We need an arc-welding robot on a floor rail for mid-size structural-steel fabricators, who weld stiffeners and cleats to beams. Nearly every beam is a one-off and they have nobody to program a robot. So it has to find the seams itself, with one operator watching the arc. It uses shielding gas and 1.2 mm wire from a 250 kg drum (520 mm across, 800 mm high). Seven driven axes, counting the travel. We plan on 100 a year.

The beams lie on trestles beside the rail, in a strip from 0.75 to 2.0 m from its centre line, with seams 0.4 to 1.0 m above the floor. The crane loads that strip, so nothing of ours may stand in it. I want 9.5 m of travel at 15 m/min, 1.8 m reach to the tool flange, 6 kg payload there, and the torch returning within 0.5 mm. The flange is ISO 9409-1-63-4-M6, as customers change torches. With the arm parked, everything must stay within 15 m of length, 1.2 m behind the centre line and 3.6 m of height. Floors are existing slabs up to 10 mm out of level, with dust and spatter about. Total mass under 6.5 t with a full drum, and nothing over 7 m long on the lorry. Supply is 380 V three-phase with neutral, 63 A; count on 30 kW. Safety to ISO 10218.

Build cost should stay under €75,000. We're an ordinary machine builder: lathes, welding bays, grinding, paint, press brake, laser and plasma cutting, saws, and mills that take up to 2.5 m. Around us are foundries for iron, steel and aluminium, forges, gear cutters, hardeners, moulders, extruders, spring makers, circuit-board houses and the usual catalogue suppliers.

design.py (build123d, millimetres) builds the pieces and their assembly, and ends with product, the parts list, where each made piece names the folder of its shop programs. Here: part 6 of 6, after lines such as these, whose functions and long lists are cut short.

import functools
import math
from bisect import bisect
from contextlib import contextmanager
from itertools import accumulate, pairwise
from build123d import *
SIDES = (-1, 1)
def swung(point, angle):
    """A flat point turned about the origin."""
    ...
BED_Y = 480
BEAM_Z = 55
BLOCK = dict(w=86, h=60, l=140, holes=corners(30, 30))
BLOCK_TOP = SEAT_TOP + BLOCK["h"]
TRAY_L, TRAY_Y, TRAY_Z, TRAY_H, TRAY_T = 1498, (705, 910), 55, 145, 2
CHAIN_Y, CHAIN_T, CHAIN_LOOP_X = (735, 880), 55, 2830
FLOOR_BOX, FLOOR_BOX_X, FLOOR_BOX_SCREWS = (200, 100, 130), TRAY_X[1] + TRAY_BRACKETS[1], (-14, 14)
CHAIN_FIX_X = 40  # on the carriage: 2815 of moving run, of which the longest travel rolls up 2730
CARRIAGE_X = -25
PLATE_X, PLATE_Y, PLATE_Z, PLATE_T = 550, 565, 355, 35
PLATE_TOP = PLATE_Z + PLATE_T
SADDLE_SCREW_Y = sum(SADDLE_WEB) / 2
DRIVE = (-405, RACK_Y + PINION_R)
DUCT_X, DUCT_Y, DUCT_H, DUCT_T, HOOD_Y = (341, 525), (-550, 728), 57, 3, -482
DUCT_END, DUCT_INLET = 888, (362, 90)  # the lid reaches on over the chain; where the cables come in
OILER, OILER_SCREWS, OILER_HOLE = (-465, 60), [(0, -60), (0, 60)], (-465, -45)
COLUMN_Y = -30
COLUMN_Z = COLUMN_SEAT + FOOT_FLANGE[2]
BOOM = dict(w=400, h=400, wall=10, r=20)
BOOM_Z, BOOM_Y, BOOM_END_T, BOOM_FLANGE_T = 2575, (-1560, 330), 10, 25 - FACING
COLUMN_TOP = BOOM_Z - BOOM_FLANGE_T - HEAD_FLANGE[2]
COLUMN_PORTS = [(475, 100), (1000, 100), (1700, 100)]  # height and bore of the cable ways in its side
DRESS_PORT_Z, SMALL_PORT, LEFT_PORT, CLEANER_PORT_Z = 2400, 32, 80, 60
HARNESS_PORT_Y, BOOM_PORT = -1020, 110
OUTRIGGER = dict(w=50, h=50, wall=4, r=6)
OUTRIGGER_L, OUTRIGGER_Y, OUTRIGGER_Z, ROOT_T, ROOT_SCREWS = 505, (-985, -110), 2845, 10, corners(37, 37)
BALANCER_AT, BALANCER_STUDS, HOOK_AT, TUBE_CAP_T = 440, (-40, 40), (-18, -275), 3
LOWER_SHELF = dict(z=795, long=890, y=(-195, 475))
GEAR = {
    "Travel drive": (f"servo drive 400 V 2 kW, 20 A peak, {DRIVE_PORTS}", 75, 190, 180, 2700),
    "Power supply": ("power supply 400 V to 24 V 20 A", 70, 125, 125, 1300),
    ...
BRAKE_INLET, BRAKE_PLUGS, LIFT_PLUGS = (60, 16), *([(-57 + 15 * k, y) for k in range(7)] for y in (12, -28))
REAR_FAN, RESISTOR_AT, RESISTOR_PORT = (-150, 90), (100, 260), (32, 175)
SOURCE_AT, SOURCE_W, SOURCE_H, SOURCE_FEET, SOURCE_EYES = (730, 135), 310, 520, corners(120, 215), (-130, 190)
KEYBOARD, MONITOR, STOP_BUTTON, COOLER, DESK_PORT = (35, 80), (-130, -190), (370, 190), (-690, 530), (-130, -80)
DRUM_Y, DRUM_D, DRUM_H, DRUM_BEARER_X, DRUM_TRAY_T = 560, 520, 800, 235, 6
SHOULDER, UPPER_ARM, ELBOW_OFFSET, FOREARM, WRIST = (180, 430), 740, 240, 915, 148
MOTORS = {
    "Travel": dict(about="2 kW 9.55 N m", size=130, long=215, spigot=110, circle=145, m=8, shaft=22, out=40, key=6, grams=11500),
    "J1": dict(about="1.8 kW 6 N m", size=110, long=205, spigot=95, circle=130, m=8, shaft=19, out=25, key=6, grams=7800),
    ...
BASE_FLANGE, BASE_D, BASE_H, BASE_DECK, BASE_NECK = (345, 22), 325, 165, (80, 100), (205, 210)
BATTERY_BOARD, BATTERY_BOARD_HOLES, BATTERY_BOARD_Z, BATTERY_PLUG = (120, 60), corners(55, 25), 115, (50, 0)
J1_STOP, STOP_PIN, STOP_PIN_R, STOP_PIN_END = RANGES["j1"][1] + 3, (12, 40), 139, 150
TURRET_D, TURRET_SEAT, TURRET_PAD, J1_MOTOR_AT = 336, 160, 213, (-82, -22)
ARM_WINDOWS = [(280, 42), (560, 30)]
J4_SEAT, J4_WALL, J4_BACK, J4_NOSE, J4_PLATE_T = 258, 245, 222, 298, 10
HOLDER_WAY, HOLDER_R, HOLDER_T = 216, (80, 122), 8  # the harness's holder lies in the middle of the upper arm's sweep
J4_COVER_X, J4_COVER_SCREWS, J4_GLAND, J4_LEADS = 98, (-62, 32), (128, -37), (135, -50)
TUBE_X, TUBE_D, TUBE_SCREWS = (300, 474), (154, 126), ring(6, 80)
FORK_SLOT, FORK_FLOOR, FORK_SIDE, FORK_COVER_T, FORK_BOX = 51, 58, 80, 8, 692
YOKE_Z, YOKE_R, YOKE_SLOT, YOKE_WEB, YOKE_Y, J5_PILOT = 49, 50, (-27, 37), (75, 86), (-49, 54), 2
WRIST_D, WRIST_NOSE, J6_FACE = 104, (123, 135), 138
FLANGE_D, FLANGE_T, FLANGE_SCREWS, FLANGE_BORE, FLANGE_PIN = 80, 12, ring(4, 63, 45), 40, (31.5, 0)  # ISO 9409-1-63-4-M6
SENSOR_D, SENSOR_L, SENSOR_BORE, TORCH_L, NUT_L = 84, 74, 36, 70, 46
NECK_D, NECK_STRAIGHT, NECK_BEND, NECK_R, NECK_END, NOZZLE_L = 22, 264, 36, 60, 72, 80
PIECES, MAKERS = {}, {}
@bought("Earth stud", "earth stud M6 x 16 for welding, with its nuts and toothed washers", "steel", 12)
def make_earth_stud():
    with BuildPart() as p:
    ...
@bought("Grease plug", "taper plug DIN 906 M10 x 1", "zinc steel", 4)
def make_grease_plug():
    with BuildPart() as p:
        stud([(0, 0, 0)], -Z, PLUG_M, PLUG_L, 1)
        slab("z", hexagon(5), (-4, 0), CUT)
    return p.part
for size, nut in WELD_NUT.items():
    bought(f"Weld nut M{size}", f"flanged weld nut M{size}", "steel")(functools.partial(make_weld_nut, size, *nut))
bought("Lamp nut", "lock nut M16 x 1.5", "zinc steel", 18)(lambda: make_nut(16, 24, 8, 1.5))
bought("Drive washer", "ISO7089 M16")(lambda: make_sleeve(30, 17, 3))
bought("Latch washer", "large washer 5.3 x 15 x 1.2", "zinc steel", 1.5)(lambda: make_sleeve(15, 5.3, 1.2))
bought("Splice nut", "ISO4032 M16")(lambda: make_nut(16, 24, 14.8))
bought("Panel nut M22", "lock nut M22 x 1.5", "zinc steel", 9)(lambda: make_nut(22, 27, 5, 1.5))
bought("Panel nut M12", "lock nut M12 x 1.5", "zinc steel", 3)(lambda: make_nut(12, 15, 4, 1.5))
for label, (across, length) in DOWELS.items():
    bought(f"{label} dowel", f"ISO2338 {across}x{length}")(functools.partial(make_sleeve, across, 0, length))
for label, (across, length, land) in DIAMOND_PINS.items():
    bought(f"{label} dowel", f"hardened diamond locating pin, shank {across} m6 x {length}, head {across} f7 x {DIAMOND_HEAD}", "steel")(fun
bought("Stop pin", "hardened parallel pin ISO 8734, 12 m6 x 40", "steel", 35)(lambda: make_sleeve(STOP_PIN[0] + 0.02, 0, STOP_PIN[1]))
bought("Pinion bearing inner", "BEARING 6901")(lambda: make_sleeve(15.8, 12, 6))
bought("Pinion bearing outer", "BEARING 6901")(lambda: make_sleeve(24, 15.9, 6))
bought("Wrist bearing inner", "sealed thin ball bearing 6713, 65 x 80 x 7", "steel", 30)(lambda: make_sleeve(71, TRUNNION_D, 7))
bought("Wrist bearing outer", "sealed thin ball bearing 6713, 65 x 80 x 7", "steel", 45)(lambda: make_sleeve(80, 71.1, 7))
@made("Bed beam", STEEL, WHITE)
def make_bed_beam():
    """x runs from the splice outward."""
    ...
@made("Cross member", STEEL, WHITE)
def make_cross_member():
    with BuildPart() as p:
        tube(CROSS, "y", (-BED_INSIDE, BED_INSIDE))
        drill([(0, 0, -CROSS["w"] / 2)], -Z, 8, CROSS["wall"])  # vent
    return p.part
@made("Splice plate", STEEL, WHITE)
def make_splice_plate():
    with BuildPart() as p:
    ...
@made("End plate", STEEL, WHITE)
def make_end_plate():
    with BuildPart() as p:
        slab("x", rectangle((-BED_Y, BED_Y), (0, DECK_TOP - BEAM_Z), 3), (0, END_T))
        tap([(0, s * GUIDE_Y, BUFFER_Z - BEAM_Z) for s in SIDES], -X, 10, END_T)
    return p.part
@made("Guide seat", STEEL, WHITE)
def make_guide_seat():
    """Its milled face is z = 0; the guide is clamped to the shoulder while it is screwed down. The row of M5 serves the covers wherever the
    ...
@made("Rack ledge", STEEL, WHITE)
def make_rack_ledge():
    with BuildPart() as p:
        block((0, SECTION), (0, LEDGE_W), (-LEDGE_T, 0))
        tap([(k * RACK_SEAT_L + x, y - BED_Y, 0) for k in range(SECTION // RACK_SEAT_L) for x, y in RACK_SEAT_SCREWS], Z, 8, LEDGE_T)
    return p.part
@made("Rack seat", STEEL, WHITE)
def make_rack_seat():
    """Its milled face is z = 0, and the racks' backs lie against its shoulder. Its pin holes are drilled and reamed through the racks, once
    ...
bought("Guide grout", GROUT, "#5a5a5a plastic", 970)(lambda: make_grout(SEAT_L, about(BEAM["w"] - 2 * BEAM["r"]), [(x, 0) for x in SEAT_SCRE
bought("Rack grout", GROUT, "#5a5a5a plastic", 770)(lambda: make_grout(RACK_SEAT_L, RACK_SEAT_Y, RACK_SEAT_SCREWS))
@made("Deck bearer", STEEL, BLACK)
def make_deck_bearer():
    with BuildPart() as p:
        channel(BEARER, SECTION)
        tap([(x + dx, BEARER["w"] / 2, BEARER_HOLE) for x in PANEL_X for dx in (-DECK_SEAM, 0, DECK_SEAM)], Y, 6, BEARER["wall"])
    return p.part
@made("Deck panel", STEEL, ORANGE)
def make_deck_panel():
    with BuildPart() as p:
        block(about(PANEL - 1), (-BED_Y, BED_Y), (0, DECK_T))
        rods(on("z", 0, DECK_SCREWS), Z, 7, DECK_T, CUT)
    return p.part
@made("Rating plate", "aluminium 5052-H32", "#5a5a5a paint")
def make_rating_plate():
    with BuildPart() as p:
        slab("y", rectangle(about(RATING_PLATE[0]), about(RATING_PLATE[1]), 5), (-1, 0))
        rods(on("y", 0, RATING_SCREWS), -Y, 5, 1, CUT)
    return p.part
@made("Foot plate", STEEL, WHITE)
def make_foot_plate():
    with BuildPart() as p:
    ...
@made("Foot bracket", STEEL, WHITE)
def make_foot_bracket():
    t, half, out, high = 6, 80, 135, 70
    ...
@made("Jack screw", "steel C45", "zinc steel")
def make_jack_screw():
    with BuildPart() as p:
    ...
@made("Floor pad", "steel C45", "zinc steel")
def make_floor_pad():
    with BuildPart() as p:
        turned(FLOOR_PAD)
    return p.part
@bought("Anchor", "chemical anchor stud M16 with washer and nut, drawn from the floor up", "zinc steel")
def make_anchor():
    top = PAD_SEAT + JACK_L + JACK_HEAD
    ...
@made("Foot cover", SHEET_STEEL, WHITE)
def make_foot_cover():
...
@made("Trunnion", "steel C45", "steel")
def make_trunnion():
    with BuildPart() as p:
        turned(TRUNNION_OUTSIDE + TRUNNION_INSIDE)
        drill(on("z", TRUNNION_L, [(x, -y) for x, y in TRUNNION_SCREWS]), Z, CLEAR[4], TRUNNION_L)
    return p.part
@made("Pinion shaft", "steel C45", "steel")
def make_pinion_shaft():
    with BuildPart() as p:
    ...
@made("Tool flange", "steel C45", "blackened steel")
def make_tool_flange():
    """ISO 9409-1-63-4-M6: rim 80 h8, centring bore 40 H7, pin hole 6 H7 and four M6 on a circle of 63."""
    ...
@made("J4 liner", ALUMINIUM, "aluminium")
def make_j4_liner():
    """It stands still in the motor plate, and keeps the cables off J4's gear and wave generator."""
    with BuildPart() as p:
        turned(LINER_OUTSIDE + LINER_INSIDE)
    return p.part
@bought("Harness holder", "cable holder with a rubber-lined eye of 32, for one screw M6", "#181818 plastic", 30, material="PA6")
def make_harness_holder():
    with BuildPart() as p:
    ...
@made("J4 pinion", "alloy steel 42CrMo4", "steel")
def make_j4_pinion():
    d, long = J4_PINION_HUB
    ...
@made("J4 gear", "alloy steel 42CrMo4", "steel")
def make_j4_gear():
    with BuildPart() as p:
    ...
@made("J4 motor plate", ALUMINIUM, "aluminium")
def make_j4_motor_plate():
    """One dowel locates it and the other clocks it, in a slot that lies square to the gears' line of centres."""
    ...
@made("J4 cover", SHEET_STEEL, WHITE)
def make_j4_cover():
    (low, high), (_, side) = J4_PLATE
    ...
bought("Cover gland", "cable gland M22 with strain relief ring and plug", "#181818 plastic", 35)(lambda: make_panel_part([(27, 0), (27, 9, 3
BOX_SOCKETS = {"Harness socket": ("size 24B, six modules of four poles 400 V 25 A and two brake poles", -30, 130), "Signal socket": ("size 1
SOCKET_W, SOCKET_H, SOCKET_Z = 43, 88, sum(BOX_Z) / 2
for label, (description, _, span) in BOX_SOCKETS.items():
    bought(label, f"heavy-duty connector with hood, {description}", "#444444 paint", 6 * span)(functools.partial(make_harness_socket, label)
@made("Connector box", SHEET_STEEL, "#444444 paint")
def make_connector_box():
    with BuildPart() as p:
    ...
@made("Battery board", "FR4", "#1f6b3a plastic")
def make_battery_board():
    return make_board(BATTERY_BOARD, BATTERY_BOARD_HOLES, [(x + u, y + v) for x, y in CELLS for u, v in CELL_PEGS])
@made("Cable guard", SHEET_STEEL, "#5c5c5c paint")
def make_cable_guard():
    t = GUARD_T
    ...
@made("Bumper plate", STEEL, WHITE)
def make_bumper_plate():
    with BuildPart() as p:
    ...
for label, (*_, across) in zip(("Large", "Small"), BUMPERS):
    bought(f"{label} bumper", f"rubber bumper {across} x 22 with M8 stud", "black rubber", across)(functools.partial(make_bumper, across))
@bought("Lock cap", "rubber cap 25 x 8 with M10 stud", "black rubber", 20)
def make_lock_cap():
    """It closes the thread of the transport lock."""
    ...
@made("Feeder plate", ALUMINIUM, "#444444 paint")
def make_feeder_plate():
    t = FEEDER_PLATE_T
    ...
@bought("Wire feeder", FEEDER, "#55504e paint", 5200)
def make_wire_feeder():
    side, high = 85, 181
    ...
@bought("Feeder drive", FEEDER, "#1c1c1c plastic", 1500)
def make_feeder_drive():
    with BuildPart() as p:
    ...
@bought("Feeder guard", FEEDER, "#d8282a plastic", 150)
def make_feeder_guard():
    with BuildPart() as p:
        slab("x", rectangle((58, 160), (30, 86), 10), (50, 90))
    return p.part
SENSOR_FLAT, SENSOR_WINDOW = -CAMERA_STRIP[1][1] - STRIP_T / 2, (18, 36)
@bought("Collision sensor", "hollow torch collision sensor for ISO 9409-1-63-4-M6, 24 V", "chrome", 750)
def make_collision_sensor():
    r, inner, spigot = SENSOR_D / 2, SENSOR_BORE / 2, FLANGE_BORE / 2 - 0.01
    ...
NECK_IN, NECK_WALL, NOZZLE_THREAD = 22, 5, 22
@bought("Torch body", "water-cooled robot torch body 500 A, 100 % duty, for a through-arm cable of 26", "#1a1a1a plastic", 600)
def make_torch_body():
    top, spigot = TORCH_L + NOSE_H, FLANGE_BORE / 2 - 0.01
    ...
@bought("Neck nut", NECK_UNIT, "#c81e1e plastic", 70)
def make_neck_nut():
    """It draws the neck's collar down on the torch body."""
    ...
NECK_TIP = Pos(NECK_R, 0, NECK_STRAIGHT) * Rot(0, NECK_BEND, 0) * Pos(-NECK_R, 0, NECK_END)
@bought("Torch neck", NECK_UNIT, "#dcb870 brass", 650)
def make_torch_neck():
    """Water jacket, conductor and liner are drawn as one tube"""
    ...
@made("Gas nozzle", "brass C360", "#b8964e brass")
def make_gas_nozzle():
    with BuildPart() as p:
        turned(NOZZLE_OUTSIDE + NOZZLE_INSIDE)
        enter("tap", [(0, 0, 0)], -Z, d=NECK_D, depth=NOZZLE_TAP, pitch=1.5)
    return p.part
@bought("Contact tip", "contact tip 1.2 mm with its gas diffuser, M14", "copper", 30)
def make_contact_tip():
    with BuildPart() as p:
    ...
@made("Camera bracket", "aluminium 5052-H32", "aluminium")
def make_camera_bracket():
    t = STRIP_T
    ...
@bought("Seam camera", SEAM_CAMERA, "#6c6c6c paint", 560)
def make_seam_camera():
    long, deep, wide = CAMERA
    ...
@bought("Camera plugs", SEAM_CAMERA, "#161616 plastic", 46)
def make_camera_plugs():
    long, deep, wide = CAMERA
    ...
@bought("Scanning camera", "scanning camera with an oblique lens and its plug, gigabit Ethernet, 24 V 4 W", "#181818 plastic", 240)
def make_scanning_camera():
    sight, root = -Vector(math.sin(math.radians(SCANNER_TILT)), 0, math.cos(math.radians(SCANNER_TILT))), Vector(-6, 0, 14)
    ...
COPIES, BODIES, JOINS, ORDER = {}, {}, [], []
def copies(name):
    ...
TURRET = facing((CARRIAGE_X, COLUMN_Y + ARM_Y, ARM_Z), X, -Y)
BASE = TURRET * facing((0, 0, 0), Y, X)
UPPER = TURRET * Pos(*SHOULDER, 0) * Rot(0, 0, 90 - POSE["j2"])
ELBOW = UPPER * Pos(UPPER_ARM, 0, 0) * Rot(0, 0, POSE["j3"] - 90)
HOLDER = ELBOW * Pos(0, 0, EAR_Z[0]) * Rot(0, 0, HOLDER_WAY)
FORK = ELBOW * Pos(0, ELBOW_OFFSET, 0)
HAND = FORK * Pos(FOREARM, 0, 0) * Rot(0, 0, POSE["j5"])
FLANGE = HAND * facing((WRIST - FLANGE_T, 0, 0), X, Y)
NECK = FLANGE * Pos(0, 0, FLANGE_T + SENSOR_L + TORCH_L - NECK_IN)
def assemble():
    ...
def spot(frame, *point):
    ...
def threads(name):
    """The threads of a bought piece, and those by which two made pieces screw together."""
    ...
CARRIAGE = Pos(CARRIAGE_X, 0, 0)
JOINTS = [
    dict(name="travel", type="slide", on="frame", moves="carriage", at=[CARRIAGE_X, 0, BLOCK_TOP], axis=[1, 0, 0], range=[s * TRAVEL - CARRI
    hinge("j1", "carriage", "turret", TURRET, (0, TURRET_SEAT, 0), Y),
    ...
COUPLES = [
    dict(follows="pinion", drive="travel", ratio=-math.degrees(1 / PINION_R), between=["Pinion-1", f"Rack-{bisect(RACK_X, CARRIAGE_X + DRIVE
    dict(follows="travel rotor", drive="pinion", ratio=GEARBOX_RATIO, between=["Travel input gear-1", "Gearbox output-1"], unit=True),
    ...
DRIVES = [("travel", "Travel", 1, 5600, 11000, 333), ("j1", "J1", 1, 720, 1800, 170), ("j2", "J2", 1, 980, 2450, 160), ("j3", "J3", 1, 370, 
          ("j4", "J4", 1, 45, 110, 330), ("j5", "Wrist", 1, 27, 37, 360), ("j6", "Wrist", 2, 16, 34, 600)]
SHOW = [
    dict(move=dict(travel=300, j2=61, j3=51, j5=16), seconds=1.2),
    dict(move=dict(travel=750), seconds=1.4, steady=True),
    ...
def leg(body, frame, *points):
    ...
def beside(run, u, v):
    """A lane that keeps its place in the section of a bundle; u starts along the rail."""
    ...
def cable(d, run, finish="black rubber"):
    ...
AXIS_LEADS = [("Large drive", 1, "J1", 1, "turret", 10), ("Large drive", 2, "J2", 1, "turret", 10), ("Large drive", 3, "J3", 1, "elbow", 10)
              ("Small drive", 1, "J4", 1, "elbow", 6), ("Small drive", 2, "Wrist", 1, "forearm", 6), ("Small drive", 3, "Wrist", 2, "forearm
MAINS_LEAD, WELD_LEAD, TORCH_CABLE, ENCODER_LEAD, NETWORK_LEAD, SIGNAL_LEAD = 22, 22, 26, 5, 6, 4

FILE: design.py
def cables():
    tower = CARRIAGE * Pos(0, COLUMN_Y, 0)
    ride = lambda frame, *points: leg("carriage", frame, *points)
    at = lambda name, n=1: COPIES[name][n - 1]
    foot_z, controller_z, cabinet_z = (z for z, _ in COLUMN_PORTS)
    places, taken = sorted(((u, v) for u in range(-46, 47) for v in range(-46, 47)), key=lambda place: math.hypot(*place)), {}

    def lane(way, d):
        """The free place nearest the middle of a port or a bundle."""
        others = taken.setdefault(way, [])
        others.append((next(place for place in places if all(math.dist(place, other) >= (d + e) / 2 for other, e in others)), d))
        return others[-1][0]

    def terminal(name, n=1, s=-1, x=0):
        _, _, high, deep, _ = GEAR[name]
        return ride(at(name, n), (x, -deep - 8, s * 0.3 * high), (x, -deep - 45, s * 0.3 * high))

    def port(z, d, onward, side=1):
        """In through a port of the column, and on up or down."""
        u, v = lane((z, side), d)
        return ride(tower, *[(350, u, z + v)] * (z > foot_z), (side * 300, u, z + v), (side * 215, u, z + v), (side * (125 + v), u, z + v + onward * 90))

    def through(start, end, d, side=1):
        """From one port of the column to another."""
        onward = math.copysign(1, end - start)
        return port(start, d, onward) + port(end, d, -onward, side)[::-1]

    def downstairs(d):
        return through(cabinet_z, controller_z, d)

    def left_foot(d, start=cabinet_z):
        return through(start, foot_z, d, -1)

    def socket(motor, body, n=1, signal=False):
        size, long = MOTORS[motor]["size"], MOTORS[motor]["long"]
        r, z = ((size / 2 + 10, 0.91 * long) if signal else (size / 2 + 16, 0.72 * long)) if size > 100 else (size / 2 + 4, (0.89 if signal else 0.72) * long)
        return leg(body, at(f"{motor} stator", n), (r + (40 if size > 100 else 10), 0, z), (r, 0, z))

    def chain(y, side):
        """Along the chain and under the drum into the duct, which it leaves beside the column."""
        low, mid, high = (CHAIN_Z + CHAIN_T / 2 + k * CHAIN_R for k in range(3))
        bend = [(CHAIN_LOOP_X + CHAIN_R * math.sin(t), y, mid - CHAIN_R * math.cos(t)) for t in (k * math.pi / 4 for k in range(5))]
        x, back, inlet = DUCT_X[0] + 100 - side, -70 - side, DUCT_INLET[0] - 0.8 * side
        under_drum = [(CHAIN_FIX_X, y, high + 3), (back, y - 85, high + 3), (back, inlet + 85, high + 3), (back + 85, inlet, high + 3)]
        duct = [*under_drum, (DUCT_X[0], inlet, high + 3), (x, inlet - 90, high + 3), (x, COLUMN_Y + 0.8 * side + 80, high + 6), (DUCT_X[0] + 12, COLUMN_Y + 0.8 * side, COLUMN_Z + 22)]
        return leg("frame", Location(), (CHAIN_START_X - 100, y, low), (CHAIN_LOOP_X - 100, y, low)) + ride(Location(), *bend, (CHAIN_END_X + 120, y, high)) + ride(CARRIAGE, *duct)

    def from_floor_box(y, z):
        """Over the tray's wall to the fixed end of the chain."""
        x, out = FLOOR_BOX_X + FLOOR_BOX[0] / 2, TRAY_Y[1] + 6 + FLOOR_BOX[1] / 2
        return leg("frame", Location(), (x, out, z), (x + 75, out - 10, z + 50), (x + 135, TRAY_Y[1], z + 90), (x + 200, y + 30, z + 10))

    def source_rear(k):
        """From the foot of the column, under the shelf, to the back of the source."""
        x, y = COLUMN_SIDE + SOURCE_AT[0] - 125 + 32 * k, LOWER_SHELF["y"][1]
        return ride(tower, (390, 25 * k, 545), (470, 170 + 25 * k, 620), (x - 120, y - 40, 690), (x - 10, y + 55, 790), (x, y + 25, 900), (x, SOURCE_AT[1] + 278, 925))

    def on_board(name, pad):
        return ride(at(name), (*pad, 1.6), (*pad, 40))

    def behind(name, n, straight=60, x=0):
        return ride(at(name, n), (x, 0, -14), (x, 0, -straight))

    def earth(n):
        return leg("door" if f"Earth stud-{n}" in BODIES["door"] else "carriage" if n > 2 else "frame", at("Earth stud", n), (0, 0, 16), (0, 0, 40))

    def from_lubricator(k):
        """Down through the carriage plate, and on under it."""
        x, y = OILER_HOLE[0] + 4 * (k % 4) - 6, OILER_HOLE[1] + 5 * (k // 4) - 2
        return ride(at("Lubricator"), (8 * k - 24, -47.5, 45), (8 * k - 24, -75, 45)) + ride(CARRIAGE, (x, y, PLATE_TOP + 10), (x, y, PLATE_Z + 5))

    def to_block(n):
        """Through the slot beside the saddle, to the grease port."""
        nipple, run = at("Runner block", n) * Pos(BLOCK["l"] / 2 + 12, 0, 49), PLATE_Z - 5
        (x, y, _), s = (nipple * Pos(45, 0, 0)).position, math.copysign(1, nipple.position.Y)
        slot = [(CARRIAGE_X + OILER_HOLE[0] + 30, OILER_HOLE[1] + 20 * s, run), (x, s * (SADDLE_SCREW_Y - 60), run), (x, s * (SADDLE_SCREW_Y - 14), run), (x, s * SADDLE_SCREW_Y, run - 14), (x, s * (SADDLE_SCREW_Y - 4), BLOCK_TOP), (x, y + 25 * s, BLOCK_TOP - 11)]
        return ride(Location(), *slot) + ride(nipple, (20, 0, 0), (0, 0, 0))

    def to_desk(x):
        """In at the open back of the desk, and up through its top."""
        hole = at("Desk top") * Pos(DESK_PORT[0] + x, DESK_PORT[1], 0)
        return ride(CARRIAGE, (-430, 170 + x, 640), (-545, 325 + x, 850), (-760, 310 + x, 1050)) + ride(hole, (40, 120, -130), (0, 0, -30), (0, 0, 5), (0, -22, 26)) + ride(at("Monitor"), (x, 45, 26), (x, -10, 26))

    # The welding lines hang outside from the two balancers, in a loop of 2.4 m to the feeder, with bends of about 200 in the wire's conduit
    hook_x, hook_z = BOOM["w"] / 2 + ROOT_T + BALANCER_AT + HOOK_AT[0], OUTRIGGER_Z - OUTRIGGER["h"] / 2 + HOOK_AT[1]
    hung, (front, rear) = hook_z - 48, OUTRIGGER_Y
    dress = (ride(tower, (500, 350, hung + 5), (hook_x - 10, 90, hung), (hook_x, rear, hung), (hook_x, (front + rear) / 2, hung - 70), (hook_x, front, hung), (hook_x - 5, front - 230, hung - 90), (hook_x - 20, front - 320, hung - 340), (560, -1200, 1760))
             + leg("elbow", ELBOW, (-130, 180, 500), (-410, 250, 465), (-560, 262, 255), (-487, 246, 75), (-325, ELBOW_OFFSET, 1), (-285, ELBOW_OFFSET, 0)))

    def dress_port(d):
        u, v = lane("dress port", d)
        return ride(tower, (u, 20 - v, DRESS_PORT_Z - 190), (u, 140, DRESS_PORT_Z + v - 12), (u, COLUMN_FACE - 20, DRESS_PORT_Z + v), (u, COLUMN_FACE + 40, DRESS_PORT_Z + v))

    def to_feeder(d):
        """Out of the back of the column, and round to the balancers."""
        u, v = lane("dress", d)
        return dress_port(d) + ride(tower, (95 + u, 435 - u, DRESS_PORT_Z + 30 + v), (300 + u, 470 - u, hung - 20 + v)) + beside(dress, u, v)

    def coolant(k):
        side = ride(at("Torch cooler"), (100, -90, 200 + 40 * k), (140, -100, 200 + 40 * k)) + ride(CARRIAGE, (-490, 340, 720 + 20 * k), (-420, 110, 600 + 20 * k))
        return side + port(foot_z, 8, 1, -1) + to_feeder(8)

    def strap(y):
        return ride(tower, *[(hook_x + u, y, hung + v) for u, v in ((0, 40), (-22, 20), (-28, -5), (0, -28), (28, -5), (22, 20), (0, 40))])

    # The arm's own leads: along the boom to the base's connectors; on through J1, round the shoulder, and through the upper arm to the far side of the elbow.
    # The loops at shoulder and elbow are 510 and 410 long, for the 440 and 270 that they span at the ends of their ranges.
    boom = ride(tower, (0, 0, COLUMN_TOP - 150), (0, 0, BOOM_Z + 20), (0, -160, BOOM_Z + 170), (0, HARNESS_PORT_Y + 170, BOOM_Z + 170))
    hollow = ride(BASE, (-BASE_NECK[0] - 20, 0, 42), (-BASE_NECK[0] + 25, 0, 40), (-65, 0, 28), (-14, 0, 48), (0, 0, BASE_DECK[0] + 8), (0, 0, TURRET_SEAT)) + leg("turret", TURRET, (0, TURRET_PAD + 10, 0), (2, TURRET_PAD + 45, 0))
    (x0, y0), (x1, y1) = ARM_WINDOWS
    guard = leg("turret", TURRET, (45, 312, -45), (170, 320, -52), (283, 400, -52), (283, 520, -48), (222, 586, -46), (130, 586, -46), (30, 665, -42))
    limb = leg("upper arm", UPPER, (350, -120, -15), (390, -20, -5), (320, y0 - 4, 20), (x0 - 2, y0, 70), (x0 + 8, y0, 112), (x0 + 70, y0, 134), (x1 - 70, y1, 134), (x1 - 6, y1, 110), (x1, y1, 65), (x1 - 5, y1 + 45, 15))
    holder = leg("elbow", ELBOW, (40, -235, 20), (-55, -185, 55), (-100, -100, 50)) + leg("elbow", HOLDER, (HOLDER_R[1], 0, 15), (HOLDER_R[1], 0, -22)) + leg("elbow", ELBOW, (-112, -15, -80), (-88, 70, -72))
    j4_cover = leg("elbow", ELBOW, (0, 116, -58), (90, 104, -52)) + leg("elbow", FORK, (J4_LEADS[0], -100, J4_LEADS[1]), (J4_LEADS[0], -68, J4_LEADS[1]))
    forearm = lambda y, z: leg("elbow", FORK, (J4_BACK - 22, y, z), (J4_SEAT + 55, y, z)) + leg("forearm", FORK, (J4_SEAT + 110, y, z), (TUBE_X[1] + 15, y, z))
    wrist = lambda y, z: (leg("forearm", FORK, (600, 6 + y, z), (FORK_BOX - 5, y, z), (FOREARM - 100, y - 16, z)) + leg("wrist", HAND, (13 + 0.7 * y, 29 + 0.7 * y, z), (YOKE_WEB[0], y, z))
                          + leg("tool", HAND, (J6_FACE, y, z), (WRIST + 12, y, z)))

    def to_base(name, d):
        """From the drive cabinet to the hood of a connector."""
        (u, v), (_, y, span) = lane(name, d), BOX_SOCKETS[name]
        hood = ride(at(name), *[(-u, -span / 2 - up, SOCKET_H - 24 + v) for up in (110, 55, 13)])
        return port(controller_z, d, 1) + beside(boom, u - y, v) + hood

    def from_base(name, d, reach):
        """From the back of a connector: through J1 (reach 1), to the elbow (2), into the J4 cover (3), or through J4 (4)."""
        u, v = lane(name + " pins", d)
        run = ride(at(name), (u, v - 15, 0), (u, v - 20, -22)) + beside(hollow, *lane("J1", d))
        if reach > 1:
            run += beside(guard + limb + holder + j4_cover * (reach > 2), *lane("upper arm", d))
        if reach > 3:
            y, z = swung((16, 0), 150 + 25 * len(taken.setdefault("J4", [])))
            taken["J4"].append(d)
            run += leg("elbow", FORK, (J4_LEADS[0] + 18, y / 2 - 25, z / 2 - 25)) + forearm(y, z)
        return run

    def axis_leads(k, signal):
        """The motor's lead, with the brake's cores in it, or the encoder's: from the drive to the base, and from the base to the motor."""
        drive, n, motor, copy, body, d = AXIS_LEADS[k]
        name, d, off = ("Signal socket", ENCODER_LEAD, 1) if signal else ("Harness socket", d, 0)
        last = [leg("turret", TURRET, (-10, 335 + 12 * off, 45), (-110, 350 + 38 * off, 62), (-200, 360 + 38 * off, 25)),
                leg("turret", TURRET, (12, 370, -60 - 25 * off), (35, 470, -135 - 35 * off)),
                leg("elbow", ELBOW, (-10, 135, -105 - 35 * off), (70, 140, -132 - 35 * off)),
                leg("elbow", FORK, (J4_LEADS[0] - 8 * off, -25, -45), (J4_LEADS[0] + 1 - 17 * off, 22, -28)),
                leg("forearm", FORK, (530, -4, -21 - 19 * off), (572, -7, -21 - 19 * off)),
                leg("forearm", FORK, (502, -20, 10 + 12 * off))][k]
        return [(d, terminal(drive, n, x=10 * off - 5) + to_base(name, d)), (d, from_base(name, d, (1, 1, 2, 3, 4, 4)[k]) + last + socket(motor, body, copy, signal))]

    def tool_lead(d, y, z, x, last):
        """From the controller, through the wrist beside the torch cable."""
        return [(d, terminal("Motion controller", x=x) + to_base("Signal socket", d)), (d, from_base("Signal socket", d, 4) + wrist(y, z) + last)]

    window = lambda y: leg("tool", HAND, *[(WRIST + SENSOR_WINDOW[1] - back, y, z) for back, z in ((4, -22), (0, -46))])
    drives = [(drive, n) for drive, n, *_ in AXIS_LEADS]
    resistor_port = ride(at("Controller chassis"), *[(RESISTOR_PORT[0], CONTROLLER_REAR + y, RESISTOR_PORT[1] - low) for y, low in ((-190, 0), (-40, 0), (30, 0), (110, -10))])

    mains = [
        (MAINS_LEAD, from_floor_box(758, 150) + chain(758, -26) + through(foot_z, controller_z, MAINS_LEAD)[1:] + behind("Main switch", 1, 110, -12)[::-1]),
        (MAINS_LEAD, behind("Main switch", 1, 110, 12) + downstairs(MAINS_LEAD)[:0:-1] + ride(at("Main breaker"), (40, -225, -185)) + terminal("Main breaker")[::-1]),
        (16, terminal("Source breaker") + ride(at("Source breaker"), (60, -175, -60)) + through(cabinet_z, foot_z, 16) + source_rear(0)),
        *[(12, terminal("Main breaker", s=1, x=15 * k - 24) + terminal(f"{circuit} breaker", s=1)[::-1]) for k, circuit in enumerate(("Source", "Drive", "Auxiliary"))],
        (10, terminal("Drive breaker") + terminal("Contactor", 1, 1)[::-1]),
        (10, terminal("Contactor", 1) + terminal("Contactor", 2)[::-1]),
        (12, terminal("Contactor", 2, 1, -12) + downstairs(12) + terminal("Mains filter", s=1)[::-1]),
        (8, terminal("Contactor", 2, 1) + terminal("Travel drive", s=1)[::-1]),
        *[(8, terminal("Mains filter", x=10 * n - 30) + terminal("Large drive", n, 1)[::-1]) for n in (1, 2, 3)],
        (8, terminal("Mains filter", x=15) + terminal("Wrist breaker")[::-1]),
        *[(6, terminal("Wrist breaker", s=1, x=8 * n - 16) + terminal("Small drive", n, 1)[::-1]) for n in (1, 2, 3)],
        (6, terminal("Large drive", 3, x=22) + resistor_port + terminal("Braking resistor")[::-1]),
        (8, terminal("Auxiliary breaker") + terminal("Power supply", s=1)[::-1]),
        *[(8, terminal("Auxiliary breaker", x=15) + ride(at("Power plug", n), (0, 0, -70), (0, 0, 0))) for n in (1, 2)],
        (8, terminal("Auxiliary breaker", x=-15) + left_foot(8) + ride(CARRIAGE, (-400, 150, 600), (-500, 420, 680)) + ride(at("Torch cooler"), (140, -60, 120), (100, -50, 120))),
    ]
    welding = [
        (10, ride(at("Drum hood"), (0, 0, DRUM_H + 300)) + ride(at("Wire booster"), (0, 0, -80), (0, 0, 100), (0, 0, 265), (2, 0, 290)) + ride(tower, (70, 565, hung - 50), (260, 505, hung + 20)) + beside(dress, *lane("dress", 10)), "grey rubber"),
        (WELD_LEAD, chain(785, 0) + ride(tower, (295, 10, 470), (330, 80, 560)) + source_rear(1)[1:]),
        (WELD_LEAD, source_rear(2)[::-1] + port(foot_z, WELD_LEAD, 1) + to_feeder(WELD_LEAD), "grey rubber"),
        (10, chain(810, 22) + port(foot_z, 10, 1)[1:] + to_feeder(10), "grey rubber"),
        *[(8, coolant(k), "grey rubber") for k in range(2)],
        (8, terminal("Motion controller", s=1, x=65) + port(controller_z, 8, 1) + to_feeder(8), "grey rubber"),
        (NETWORK_LEAD, terminal("Motion controller", s=1, x=55) + through(controller_z, foot_z, NETWORK_LEAD) + source_rear(3)),
        (TORCH_CABLE, leg("elbow", FORK, (60, 0, 0), (110, 0, 0)) + forearm(3, 3) + wrist(0, 4) + leg("tool", FLANGE, (0, 0, FLANGE_T + SENSOR_L - 8), (0, 0, FLANGE_T + SENSOR_L + 36))),
        *[(4, strap(y)) for y in OUTRIGGER_Y],
    ]
    axes = [
        *[run for signal in (False, True) for k in range(6) for run in axis_leads(k, signal)],
        (12, terminal("Travel drive") + left_foot(12) + ride(CARRIAGE, (-350, 90, 520), (-305, 370, 690)) + socket("Travel", "carriage")),
        (8, terminal("Travel drive", x=20) + left_foot(8) + ride(CARRIAGE, (-360, 90, 550), (-300, 370, 735)) + socket("Travel", "carriage", signal=True)),
        *[(SIGNAL_LEAD, terminal("Travel drive", x=-20) + left_foot(SIGNAL_LEAD) + ride(CARRIAGE, (-342, 60, 450), (-335, 345, 420), (-279, 410, 400), (-278, 560, 402), (-270, 625, 365))
           + ride(at("Limit switch", n), (0, 0, 80), (0, 0, 36))) for n in (1, 2, 3)],
        (SIGNAL_LEAD, on_board("Battery board", BATTERY_PLUG) + ride(at("Signal socket"), (0, 35, -20), (0, 35, 0))),
    ]
    bus = [
        (NETWORK_LEAD, terminal("Motion controller", s=1, x=-65) + terminal(*drives[0], 1, -15)[::-1]),
        *[(NETWORK_LEAD, terminal(*a, 1, 15) + terminal(*b, 1, -15)[::-1]) for a, b in pairwise(drives)],
        (NETWORK_LEAD, terminal(*drives[-1], 1, 15) + downstairs(NETWORK_LEAD)[::-1] + terminal("Travel drive", s=1, x=-20)[::-1]),
        (NETWORK_LEAD, terminal("Motion controller", s=1, x=45) + left_foot(NETWORK_LEAD, controller_z) + to_desk(6)),
        *tool_lead(NETWORK_LEAD, -4, -13, 60, window(-4) + leg("tool", HAND, (178, -45, -78), (145, -135, -68), (138, -188, -45)) + leg("tool", at("Camera plugs"), (-140, -32, 24), (-114.5, -32, 24))),
        *tool_lead(NETWORK_LEAD, 4, -13, 50, window(4) + leg("tool", HAND, (165, -45, -85), (50, -125, -52), (-22, -152, -18)) + leg("tool", at("Scanning camera"), (0, 0, 155), (0, 0, 130))),
        *tool_lead(SIGNAL_LEAD, 11, -9, 40, leg("tool", HAND, (WRIST + 40, 13.5, -11))),
    ]
    safety = [
        (8, from_floor_box(846, 125) + chain(846, 44) + through(foot_z, cabinet_z, 8)[1:] + terminal("Safety relay", s=1, x=-6)[::-1]),
        (6, terminal("Safety relay") + left_foot(6) + ride(CARRIAGE, (-420, 180, 620), (-530, 340, 900), (-600, 335, 1150)) + ride(at("Stop button"), (0, 30, -75), (0, 0, -14))),
        (5, behind("Pendant socket", 1, 32) + ride(at("Cabinet shell"), (215, -20, 470), (100, -20, 470)) + terminal("Safety relay", s=1, x=6)[::-1]),
        *[(SIGNAL_LEAD, behind(name, n) + terminal("Safety relay", s=1)[::-1]) for name, n in (("Push button", 1), ("Mode switch", 1), ("Push button", 2))],
        *[(5, terminal("Safety relay", s=1) + terminal("Contactor", n, 1, 12)[::-1]) for n in (1, 2)],
        (6, terminal("Safety relay", x=6) + downstairs(6) + terminal("Motion controller", s=1)[::-1]),
        (5, terminal("Safety relay", x=-6) + terminal("Travel drive", s=1, x=20)[::-1]),
        (5, terminal("Safety relay", x=-6) + downstairs(5) + terminal(*drives[0], -1, -15)[::-1]),
        *[(5, terminal(*a, -1, 15) + terminal(*b, -1, -15)[::-1]) for a, b in pairwise(drives)],
    ]
    brakes = [
        (6, terminal("Fuse block", x=-8) + terminal("Contactor", 1, 1, -14)[::-1]),
        (6, terminal("Contactor", 1, x=14) + terminal("Contactor", 2, x=-14)[::-1]),
        (6, terminal("Contactor", 2, 1, 16) + on_board("Brake board", BRAKE_INLET)[::-1]),
        (SIGNAL_LEAD, on_board("Brake board", LIFT_PLUGS[0]) + terminal("Travel drive", x=-30)[::-1]),
        (SIGNAL_LEAD, on_board("Brake board", BRAKE_PLUGS[0]) + left_foot(SIGNAL_LEAD) + ride(CARRIAGE, (-342, 90, 580), (-305, 370, 705)) + socket("Travel", "carriage")),
        *[(SIGNAL_LEAD, on_board("Brake board", plugs[k]) + downstairs(SIGNAL_LEAD) + terminal(*drive, x=x)[::-1]) for k, drive in enumerate(drives, 1) for plugs, x in ((LIFT_PLUGS, 10), (BRAKE_PLUGS, -5))],
    ]
    booster = lambda z: ride(tower, (-70, 380, DRESS_PORT_Z - 70 + z)) + ride(at("Wire booster"), (-110, 0, 130 + z), (-45, 0, 125 + z))
    low_voltage = [
        (10, terminal("Power supply") + terminal("Fuse block", s=1)[::-1]),
        (6, terminal("Fuse block") + terminal("Safety relay")[::-1]),
        (8, terminal("Fuse block", x=15) + downstairs(8) + terminal("Motion controller", x=20)[::-1]),
        (8, terminal("Fuse block", x=15) + left_foot(8) + to_desk(-5)),
        (SIGNAL_LEAD, terminal("Fuse block", x=-15) + ride(at("Cabinet fan", 2), (0, 0, -70), (0, 0, -25))),
        (SIGNAL_LEAD, terminal("Motion controller", x=-60) + ride(at("Cabinet fan"), (60, 0, -190), (0, 0, -110), (0, 0, -25))),
        (5, terminal("Fuse block") + left_foot(5) + ride(at("Lubricator"), (75, -20, 60), (40, -10, 60))),
        (5, terminal("Fuse block", x=-15) + port(cabinet_z, 5, 1) + beside(boom, 0, 35) + ride(at("Lamp pole"), (0, 90, -170), (0, 0, -80), (0, 0, -18))),
        (5, terminal("Fuse block", x=8) + port(cabinet_z, 5, 1) + dress_port(5) + booster(0)),
        (5, terminal("Motion controller", s=1, x=35) + port(controller_z, 5, 1) + dress_port(5) + booster(12)),
        (5, terminal("Motion controller", s=1, x=25) + port(controller_z, 5, -1) + ride(at("Torch cleaner"), (7, 110, 130), (7, 30, 60), (7, -2, 60))),
        (8, ride(at("Signal plug"), (0, 0, 0), (0, 0, -25)) + ride(at("Cabinet shell"), (215, -50, 330)) + downstairs(8) + terminal("Motion controller", s=1, x=-55)[::-1]),
        (5, behind("Pendant socket", 1, 32) + ride(at("Cabinet shell"), (222, 150, 330), (215, 0, 230)) + downstairs(5) + terminal("Motion controller", s=1, x=-8)[::-1]),
        *[(5, behind("Panel socket", n) + downstairs(5) + terminal("Motion controller", s=1, x=-8 - 9 * n)[::-1]) for n in (1, 2, 3, 4)],
        (SIGNAL_LEAD, ride(at("Keyboard"), (0, -82, 8), (0, -110, 4)) + ride(at("Monitor"), (60, 90, 4), (60, 55, 8))),
    ]
    neutrals = [
        terminal("Main breaker", s=1, x=24) + terminal("Neutral bar", s=1)[::-1],
        terminal("Neutral bar") + downstairs(6) + terminal("Mains filter", s=1, x=18)[::-1],
    ]
    earths = [
        terminal("Earth bar", s=1, x=30) + terminal("Main breaker", x=18)[::-1],
        earth(1) + leg("frame", Location(), (0, BED_Y + 70, BEAM_Z + 45)) + earth(2)[::-1],
        earth(2) + leg("frame", Location(), (-170, 600, 110), (-330, 680, 170), (-400, TRAY_Y[0] + 5, TRAY_Z + TRAY_H + 20)) + from_floor_box(800, 170)[-2::-1],
        terminal("Earth bar", x=-30) + left_foot(6) + ride(tower, (-330, -60, foot_z + 5)) + earth(3)[::-1],
        terminal("Earth bar", x=-15) + downstairs(6) + earth(4)[::-1],
        earth(4) + earth(5)[::-1],
        terminal("Earth bar") + earth(6)[::-1],
        terminal("Earth bar", x=30) + ride(at("Cabinet shell"), (100, -20, 40), (215, -140, 40)) + earth(7)[::-1],
    ]
    hoses = [
        *[(4, from_lubricator(n - 1) + to_block(n), "white plastic") for n in range(1, 7)],
        (4, from_lubricator(6) + ride(CARRIAGE, *[(x, y, PLATE_Z - 6) for x, y in ((-485, -20), (-530, 100), (-530, 350), (-532, 600))], (-535, 672, 325), (-500, 696, 280))
         + ride(CARRIAGE * Pos(*DRIVE, PLATE_TOP) * Pos(BRUSH_AT), (-16, 20, 12), (0, 8, 0)), "white plastic"),
        (8, chain(828, 34) + port(foot_z, 8, 1)[1:] + ride(at("Torch cleaner"), (-5, 70, 60), (-5, -2, 60)), "blue rubber"),
    ]
    runs = mains + welding + axes + bus + safety + brakes + low_voltage + hoses
    return [cable(*run) for run in runs] + [cable(6, run, "blue rubber") for run in neutrals] + [cable(6, run, "green rubber") for run in earths]


if __name__ == "__main__":
    assemble()
    assembly = Compound(children=[
        *copies("Floor pad"),  # Floor pad
        *copies("Bed beam"),  # Bed beam
        *copies("Cross member"),  # Cross member
        *copies("Splice plate"),  # Splice plate
        *copies("End plate"),  # End plate
        *copies("Deck bearer"),  # Deck bearer
        *copies("Rack ledge"),  # Rack ledge
        *copies("Tray bracket"),  # Tray bracket
        *copies("Foot plate"),  # Foot plate
        *copies("Foot bracket"),  # Foot bracket
        *copies("Jack screw"),  # Jack screw
        *copies("Earth stud"),  # Earth stud
        *copies("Flange dowel"),  # Flange dowel
        *copies("Cap screw M16x60"),  # Cap screw M16x60
        *copies("Splice nut"),  # Splice nut
        *copies("Anchor"),  # Anchor
        *copies("Foot cover"),  # Foot cover
        *copies("Button screw M5x10"),  # Button screw M5x10
        *copies("Rating plate"),  # Rating plate
        *copies("Button screw M4x8"),  # Button screw M4x8
        *copies("Guide grout"),  # Guide grout
        *copies("Guide seat"),  # Guide seat
        *copies("Cap screw M8x20"),  # Cap screw M8x20
        *copies("Rack grout"),  # Rack grout
        *copies("Rack seat"),  # Rack seat
        *copies("Cap screw M8x30"),  # Cap screw M8x30
        *copies("Guide rail"),  # Guide rail
        *copies("Cap screw M12x35"),  # Cap screw M12x35
        *copies("Runner block"),  # Runner block
        *copies("Buffer"),  # Buffer
        *copies("Rack"),  # Rack
        *copies("Cap screw M8x35"),  # Cap screw M8x35
        *copies("Rack dowel"),  # Rack dowel
        *copies("Guide cover"),  # Guide cover
        *copies("Button screw M5x12"),  # Button screw M5x12
        *copies("Cover cap"),  # Cover cap
        *copies("Switch cam"),  # Switch cam
        *copies("Chain tray"),  # Chain tray
        *copies("Button screw M6x12"),  # Button screw M6x12
        *copies("Floor box"),  # Floor box
        *copies("Floor stop"),  # Floor stop
        *copies("Cap screw M6x14"),  # Cap screw M6x14
        *copies("Saddle"),  # Saddle
        *copies("Countersunk screw M12x30"),  # Countersunk screw M12x30
        *copies("Striker"),  # Striker
        *copies("Countersunk screw M6x20"),  # Countersunk screw M6x20
        *copies("Deck panel"),  # Deck panel
        *copies("Carriage plate"),  # Carriage plate
        *copies("Skirt"),  # Skirt
        *copies("Switch bracket"),  # Switch bracket
        *copies("Chain bracket"),  # Chain bracket
        *copies("Drum bearer"),  # Drum bearer
        *copies("Weld nut M6"),  # Weld nut M6
        *copies("Hose duct"),  # Hose duct
        *copies("Cap screw M10x40"),  # Cap screw M10x40
        *copies("Skirt tab"),  # Skirt tab
        *copies("Limit switch"),  # Limit switch
        *copies("Lubricator"),  # Lubricator
        *copies("Cap screw M6x16"),  # Cap screw M6x16
        *copies("Drive plate"),  # Drive plate
        *copies("Gearbox case"),  # Gearbox case
        *copies("Gearbox output"),  # Gearbox output
        *copies("Cap screw M10x30"),  # Cap screw M10x30
        *copies("Pinion"),  # Pinion
        *copies("Pinion washer"),  # Pinion washer
        *copies("Cap screw M12x30"),  # Cap screw M12x30
        *copies("Pinion guard"),  # Pinion guard
        *copies("Grease brush"),  # Grease brush
        *copies("Panel nut M12"),  # Panel nut M12
        *copies("Drive washer"),  # Drive washer
        *copies("Cap screw M16x50"),  # Cap screw M16x50
        *copies("Travel stator"),  # Travel stator
        *copies("Travel rotor"),  # Travel rotor
        *copies("Travel brake"),  # Travel brake
        *copies("Travel encoder"),  # Travel encoder
        *copies("Travel input gear"),  # Travel input gear
        *copies("Cap screw M6x20"),  # Cap screw M6x20
        *copies("Cap screw M8x25"),  # Cap screw M8x25
        *copies("Cable duct"),  # Cable duct
        *copies("Weld nut M5"),  # Weld nut M5
        *copies("Chain lying run"),  # Chain lying run
        *copies("Chain moving run"),  # Chain moving run
        *copies("Chain roller"),  # Chain roller
        *copies("Cap screw M6x12"),  # Cap screw M6x12
        *copies("Duct lid"),  # Duct lid
        *copies("Duct hood"),  # Duct hood
        *copies("Column"),  # Column
        *copies("Column diaphragm"),  # Column diaphragm
        *copies("Foot flange"),  # Foot flange
        *copies("Head flange"),  # Head flange
        *copies("Front gusset"),  # Front gusset
        *copies("Side gusset"),  # Side gusset
        *copies("Head gusset"),  # Head gusset
        *copies("Grommet 100x12"),  # Grommet 100x12
        *copies("Grommet 80x12"),  # Grommet 80x12
        *copies("Cap screw M20x55"),  # Cap screw M20x55
        *copies("Boom"),  # Boom
        *copies("Boom diaphragm"),  # Boom diaphragm
        *copies("Weld nut M12"),  # Weld nut M12
        *copies("Boom end"),  # Boom end
        *copies("Boom flange"),  # Boom flange
        *copies("Arm pad"),  # Arm pad
        *copies("Lifting eye"),  # Lifting eye
        *copies("Grommet 110x10"),  # Grommet 110x10
        *copies("Cap screw M20x40"),  # Cap screw M20x40
        *copies("Boom cap"),  # Boom cap
        *copies("Lamp plate"),  # Lamp plate
        *copies("Lamp pole"),  # Lamp pole
        *copies("Lamp lens"),  # Lamp lens
        *copies("Lamp nut"),  # Lamp nut
        *copies("Cap screw M5x16"),  # Cap screw M5x16
        *copies("Warning sign"),  # Warning sign
        *copies("Root plate"),  # Root plate
        *copies("Outrigger"),  # Outrigger
        *copies("Weld nut M8"),  # Weld nut M8
        *copies("Outrigger cap"),  # Outrigger cap
        *copies("Balancer"),  # Balancer
        *copies("Balancer hangers"),  # Balancer hangers
        *copies("Balancer hook"),  # Balancer hook
        *copies("Booster arm"),  # Booster arm
        *copies("Grommet 20x4"),  # Grommet 20x4
        *copies("Wire booster"),  # Wire booster
        *copies("Grommet 32x12"),  # Grommet 32x12
        *copies("Torch cleaner"),  # Torch cleaner
        *copies("Drum tray"),  # Drum tray
        *copies("Drum post"),  # Drum post

        *copies("Drum hoop"),  # Drum hoop
        *copies("Button screw M6x16"),  # Button screw M6x16
        *copies("Wire drum"),  # Wire drum
        *copies("Drum hood"),  # Drum hood
        *copies("Shelf root"),  # Shelf root
        *copies("Lower rib"),  # Lower rib
        *copies("Lower shelf"),  # Lower shelf
        *copies("Controller chassis"),  # Controller chassis
        *copies("Controller hood"),  # Controller hood
        *copies("Controller frame"),  # Controller frame
        *copies("Grommet 90x2"),  # Grommet 90x2
        *copies("Controller eye"),  # Controller eye
        *copies("Cap screw M8x12"),  # Cap screw M8x12
        *copies("Large drive"),  # Large drive
        *copies("Small drive"),  # Small drive
        *copies("Mains filter"),  # Mains filter
        *copies("Wrist breaker"),  # Wrist breaker
        *copies("Motion controller"),  # Motion controller
        *copies("Cap screw M4x8"),  # Cap screw M4x8
        *copies("Cabinet fan"),  # Cabinet fan
        *copies("Button screw M4x16"),  # Button screw M4x16
        *copies("Braking resistor"),  # Braking resistor
        *copies("Controller front"),  # Controller front
        *copies("Controller handle"),  # Controller handle
        *copies("Cap screw M5x12"),  # Cap screw M5x12
        *copies("Main switch"),  # Main switch
        *copies("Panel nut M22"),  # Panel nut M22
        *copies("Button screw M5x8"),  # Button screw M5x8
        *copies("Welding source"),  # Welding source
        *copies("Source side"),  # Source side
        *copies("Source display"),  # Source display
        *copies("Source socket"),  # Source socket
        *copies("Source screw"),  # Source screw
        *copies("Source eye"),  # Source eye
        *copies("Upper rib"),  # Upper rib
        *copies("Upper shelf"),  # Upper shelf
        *copies("Cabinet deck"),  # Cabinet deck
        *copies("Cabinet skid"),  # Cabinet skid
        *copies("Cabinet shell"),  # Cabinet shell
        *copies("Gear plate"),  # Gear plate
        *copies("Weld nut M4"),  # Weld nut M4
        *copies("Main breaker"),  # Main breaker
        *copies("Contactor"),  # Contactor
        *copies("Safety relay"),  # Safety relay
        *copies("Power supply"),  # Power supply
        *copies("Travel drive"),  # Travel drive
        *copies("Source breaker"),  # Source breaker
        *copies("Drive breaker"),  # Drive breaker
        *copies("Auxiliary breaker"),  # Auxiliary breaker
        *copies("Fuse block"),  # Fuse block
        *copies("Earth bar"),  # Earth bar
        *copies("Neutral bar"),  # Neutral bar
        *copies("Board spacer"),  # Board spacer
        *copies("Brake board"),  # Brake board
        *copies("Cap screw M3x6"),  # Cap screw M3x6
        *copies("Button strip"),  # Button strip
        *copies("Push button"),  # Push button
        *copies("Mode switch"),  # Mode switch
        *copies("Panel socket"),  # Panel socket
        *copies("Pendant socket"),  # Pendant socket
        *copies("Large gland"),  # Large gland
        *copies("Small gland"),  # Small gland
        *copies("Power plug"),  # Power plug
        *copies("Signal plug"),  # Signal plug
        *copies("Button screw M4x10"),  # Button screw M4x10
        *copies("Cabinet door"),  # Cabinet door
        *copies("Door latch"),  # Door latch
        *copies("Latch handle"),  # Latch handle
        *copies("Latch cam"),  # Latch cam
        *copies("Latch washer"),  # Latch washer
        *copies("Cap screw M5x10"),  # Cap screw M5x10
        *copies("Door sign"),  # Door sign
        *copies("Hinge shell leaf"),  # Hinge shell leaf
        *copies("Hinge door leaf"),  # Hinge door leaf
        *copies("Desk pad"),  # Desk pad
        *copies("Desk beam"),  # Desk beam
        *copies("Desk side tube"),  # Desk side tube
        *copies("Desk cross tube"),  # Desk cross tube
        *copies("Desk floor"),  # Desk floor
        *copies("Desk post"),  # Desk post
        *copies("Desk body"),  # Desk body
        *copies("Desk rail"),  # Desk rail
        *copies("Side shield"),  # Side shield
        *copies("Desk top"),  # Desk top
        *copies("Cap screw M12x85"),  # Cap screw M12x85
        *copies("Keyboard"),  # Keyboard
        *copies("Keys"),  # Keys
        *copies("Monitor"),  # Monitor
        *copies("Stop button"),  # Stop button
        *copies("Grommet 32x3"),  # Grommet 32x3
        *copies("Torch cooler"),  # Torch cooler
        *copies("Screen pane"),  # Screen pane
        *copies("Screen bar"),  # Screen bar
        *copies("Screen upright"),  # Screen upright
        *copies("Cap screw M8x60"),  # Cap screw M8x60
        *copies("Cap screw M6x50"),  # Cap screw M6x50
        *copies("Turret"),  # Turret
        *copies("Shaft seal"),  # Shaft seal
        *copies("Stop pin"),  # Stop pin
        *copies("Grease plug"),  # Grease plug
        *copies("J1 reducer case"),  # J1 reducer case
        *copies("J1 reducer hub"),  # J1 reducer hub
        *copies("J1 seal"),  # J1 seal
        *copies("J1 stator"),  # J1 stator
        *copies("J1 rotor"),  # J1 rotor
        *copies("J1 brake"),  # J1 brake
        *copies("J1 encoder"),  # J1 encoder
        *copies("J1 input gear"),  # J1 input gear
        *copies("Motor seal 95"),  # Motor seal 95
        *copies("Centre tube"),  # Centre tube
        *copies("Centre tube seal"),  # Centre tube seal
        *copies("Arm base"),  # Arm base
        *copies("Base dowel"),  # Base dowel
        *copies("Battery board"),  # Battery board
        *copies("Connector box"),  # Connector box
        *copies("Harness socket"),  # Harness socket
        *copies("Signal socket"),  # Signal socket
        *copies("J2 reducer case"),  # J2 reducer case
        *copies("J2 reducer hub"),  # J2 reducer hub
        *copies("J2 seal"),  # J2 seal
        *copies("J2 stator"),  # J2 stator
        *copies("J2 rotor"),  # J2 rotor
        *copies("J2 brake"),  # J2 brake
        *copies("J2 encoder"),  # J2 encoder
        *copies("J2 input gear"),  # J2 input gear
        *copies("Motor seal 110"),  # Motor seal 110
        *copies("Cable guard"),  # Cable guard
        *copies("Lock cap"),  # Lock cap
        *copies("Bumper plate"),  # Bumper plate
        *copies("Large bumper"),  # Large bumper
        *copies("Small bumper"),  # Small bumper
        *copies("Upper arm"),  # Upper arm
        *copies("Elbow housing"),  # Elbow housing
        *copies("J3 reducer case"),  # J3 reducer case
        *copies("J3 reducer hub"),  # J3 reducer hub
        *copies("J3 seal"),  # J3 seal
        *copies("Cap screw M6x25"),  # Cap screw M6x25
        *copies("J3 stator"),  # J3 stator
        *copies("J3 rotor"),  # J3 rotor
        *copies("J3 brake"),  # J3 brake
        *copies("J3 encoder"),  # J3 encoder
        *copies("J3 input gear"),  # J3 input gear
        *copies("Harness holder"),  # Harness holder
        *copies("Wrist fork"),  # Wrist fork
        *copies("Wrist housing"),  # Wrist housing
        *copies("J6 reducer case"),  # J6 reducer case
        *copies("J6 reducer hub"),  # J6 reducer hub
        *copies("J6 worm"),  # J6 worm
        *copies("Wrist pulley"),  # Wrist pulley
        *copies("Set screw M3x4"),  # Set screw M3x4
        *copies("Button screw M6x20"),  # Button screw M6x20
        *copies("J5 reducer case"),  # J5 reducer case
        *copies("J5 reducer hub"),  # J5 reducer hub
        *copies("J5 wave generator"),  # J5 wave generator
        *copies("Cap screw M3x12"),  # Cap screw M3x12
        *copies("Cap screw M4x16"),  # Cap screw M4x16
        *copies("Closing cap"),  # Closing cap
        *copies("Belt tensioner"),  # Belt tensioner
        *copies("Cap screw M4x12"),  # Cap screw M4x12
        *copies("Wrist belt"),  # Wrist belt
        *copies("Trunnion"),  # Trunnion
        *copies("Wrist bearing inner"),  # Wrist bearing inner
        *copies("Wrist bearing outer"),  # Wrist bearing outer
        *copies("Pinion bearing inner"),  # Pinion bearing inner
        *copies("Pinion bearing outer"),  # Pinion bearing outer
        *copies("Pinion shaft"),  # Pinion shaft
        *copies("Cap screw M4x25"),  # Cap screw M4x25
        *copies("Belt cover"),  # Belt cover
        *copies("Motor plate"),  # Motor plate
        *copies("Wrist stator"),  # Wrist stator
        *copies("Wrist rotor"),  # Wrist rotor
        *copies("Wrist brake"),  # Wrist brake
        *copies("Wrist encoder"),  # Wrist encoder
        *copies("Cap screw M3x8"),  # Cap screw M3x8
        *copies("Pulley"),  # Pulley
        *copies("Set screw M4x8"),  # Set screw M4x8
        *copies("J5 belt"),  # J5 belt
        *copies("Small pulley"),  # Small pulley
        *copies("Large pulley"),  # Large pulley
        *copies("J6 belt"),  # J6 belt
        *copies("Far fork cover"),  # Far fork cover
        *copies("Near fork cover"),  # Near fork cover
        *copies("Forearm tube"),  # Forearm tube
        *copies("J4 reducer case"),  # J4 reducer case
        *copies("J4 reducer hub"),  # J4 reducer hub
        *copies("J4 wave generator"),  # J4 wave generator
        *copies("Cap screw M5x25"),  # Cap screw M5x25
        *copies("Cap screw M5x20"),  # Cap screw M5x20
        *copies("J4 gear"),  # J4 gear
        *copies("Cap screw M3x16"),  # Cap screw M3x16
        *copies("Plate dowel"),  # Plate dowel
        *copies("J4 motor plate"),  # J4 motor plate
        *copies("J4 liner"),  # J4 liner
        *copies("J4 stator"),  # J4 stator
        *copies("J4 rotor"),  # J4 rotor
        *copies("J4 brake"),  # J4 brake
        *copies("J4 encoder"),  # J4 encoder
        *copies("J4 pinion"),  # J4 pinion
        *copies("J4 cover"),  # J4 cover
        *copies("Grommet 40x2"),  # Grommet 40x2
        *copies("Cover gland"),  # Cover gland
        *copies("Feeder plate"),  # Feeder plate
        *copies("Countersunk screw M8x20"),  # Countersunk screw M8x20
        *copies("Wire feeder"),  # Wire feeder
        *copies("Feeder drive"),  # Feeder drive
        *copies("Feeder guard"),  # Feeder guard
        *copies("Cap screw M16x40"),  # Cap screw M16x40
        *copies("Hub dowel"),  # Hub dowel
        *copies("Tool flange"),  # Tool flange
        *copies("Cap screw M4x14"),  # Cap screw M4x14
        *copies("Collision sensor"),  # Collision sensor
        *copies("Tool dowel"),  # Tool dowel
        *copies("Torch body"),  # Torch body
        *copies("Cap screw M4x20"),  # Cap screw M4x20
        *copies("Torch neck"),  # Torch neck
        *copies("Neck nut"),  # Neck nut
        *copies("Contact tip"),  # Contact tip
        *copies("Gas nozzle"),  # Gas nozzle
        *copies("Camera bracket"),  # Camera bracket
        *copies("Seam camera"),  # Seam camera
        *copies("Camera plugs"),  # Camera plugs
        *copies("Scanning camera"),  # Scanning camera
    ])
    product = {
        "name": "Seven-axis cantilever welding station",
        "yearly": 100,

        "pieces": {name: PIECES[name] | (dict(threads=threads(name)) if threads(name) else {}) for name in COPIES},
        "bodies": BODIES,
        "joins": JOINS,
        "joints": JOINTS,
        "stops": [dict(joint="travel", at=end, between=[f"Striker-{n}", f"Buffer-{n}"]) for end, n in zip(JOINTS[0]["range"], (1, 3))]
                 + [dict(joint="j1", at=s * J1_STOP, between=["Stop pin-1", "Arm base-1"]) for s in SIDES],
        "couples": COUPLES,
        "drives": [dict(joint=joint, by=[f"{motor} stator-{n}", f"{motor} rotor-{n}"], rated=rated, peak=peak, speed=speed, brake=True) | ({"with": "j5"} if joint == "j6" else {})
                   for joint, motor, n, rated, peak, speed in DRIVES],
        "tools": [{"on": "Tool flange-1", "at": spot(FLANGE, 0, 0, FLANGE_T), "payload_kg": 6}],
        # 380 V 3N~ from the floor box, through the chain, to the lockable main switch and on to the main breaker (63 A; 47 A drawn). Its branches: the source (40 A);
        #   the cooler, two outlets and the 24 V supply (6 A); and, through two contactors in series (16 A), the travel drive and the filter with the three large drives.
        # 230 V, one phase and the neutral behind the filter, by the wrist breaker (6 A): the three small drives.
        # 24 V 20 A (16 A drawn), by the fuse block: safety relay with the contactor coils and the drives' logic; brake board; motion controller with feeder, cameras,
        #   collision sensor, cleaner and its fan; desk computer; cabinet fan, lamp, lubricator and booster.
        # Earth: the supply's earth core ends on the earth bar, and feeds a stud on each cabinet, door, front and the column; both bed sections are earthed from the floor box.
        # Commands: EtherCAT from the motion controller through the six arm drives to the travel drive; Ethernet to the desk computer and, a 6 mm lead each, to
        #   the two cameras; CANopen to the source; a lead each to the feeder, the booster (start and speed), the cleaner and the collision sensor.
        # Travel: 12 mm motor lead (20 A peak), 8 mm encoder lead and 4 mm to each limit and home switch, all from the travel drive.
        # J1 to J3: a 10 mm motor lead each from a large drive (25 A peak); J4 to J6: 6 mm each from a small drive (8 A); all six by the harness socket, a module each.
        # Each of the six encoders has a 5 mm lead to its own drive, by the signal socket; behind it the battery board backs them with 3.4 V.
        # Brakes: each drive's brake contact works its own fused channel of the brake board, whose output joins that motor's lead. The board's 24 V passes
        #   both contactors, which the controller drops at every servo-off and trip, so that no one fault leaves a brake lifted.
        # The stop buttons on desk, pendant and floor box, and the cell's guards on the floor box (8 mm lead in the chain) open the safety relay: all seven drives
        #   lose their safe-torque-off inputs, the contactors drop, every brake closes, and the source loses its enable.
        # Welding: 22 mm lead (120 mm2, 500 A) from the source to the feeder, and a like return through the chain. Gas, wire and two coolant hoses meet it at the feeder,
        #   and go on together in the 26 mm torch cable through J4's liner (41) and J6's hub (40). Air feeds the cleaner, and seven grease lines the blocks and the pinion.
        "cables": cables(),
        "order": ORDER,
        "show": SHOW,
        "mounted": [name for name in BODIES["frame"] if name.startswith(("Anchor", "Floor pad"))],
        "stands": False,
        "spec": {"grams": 5_350_000, "volts": 380, "watts": 30_000, "mates": [["Tool flange-1", "PCD 63"]],
                 "flows": [{"of": "shielding gas", "bar": 0.2, "in": spot(NECK, 0, 0, 15), "out": spot(NECK * NECK_TIP, 6, 0, NOZZLE_L - NOZZLE_THREAD - 8), "bore": 2}]},
    }
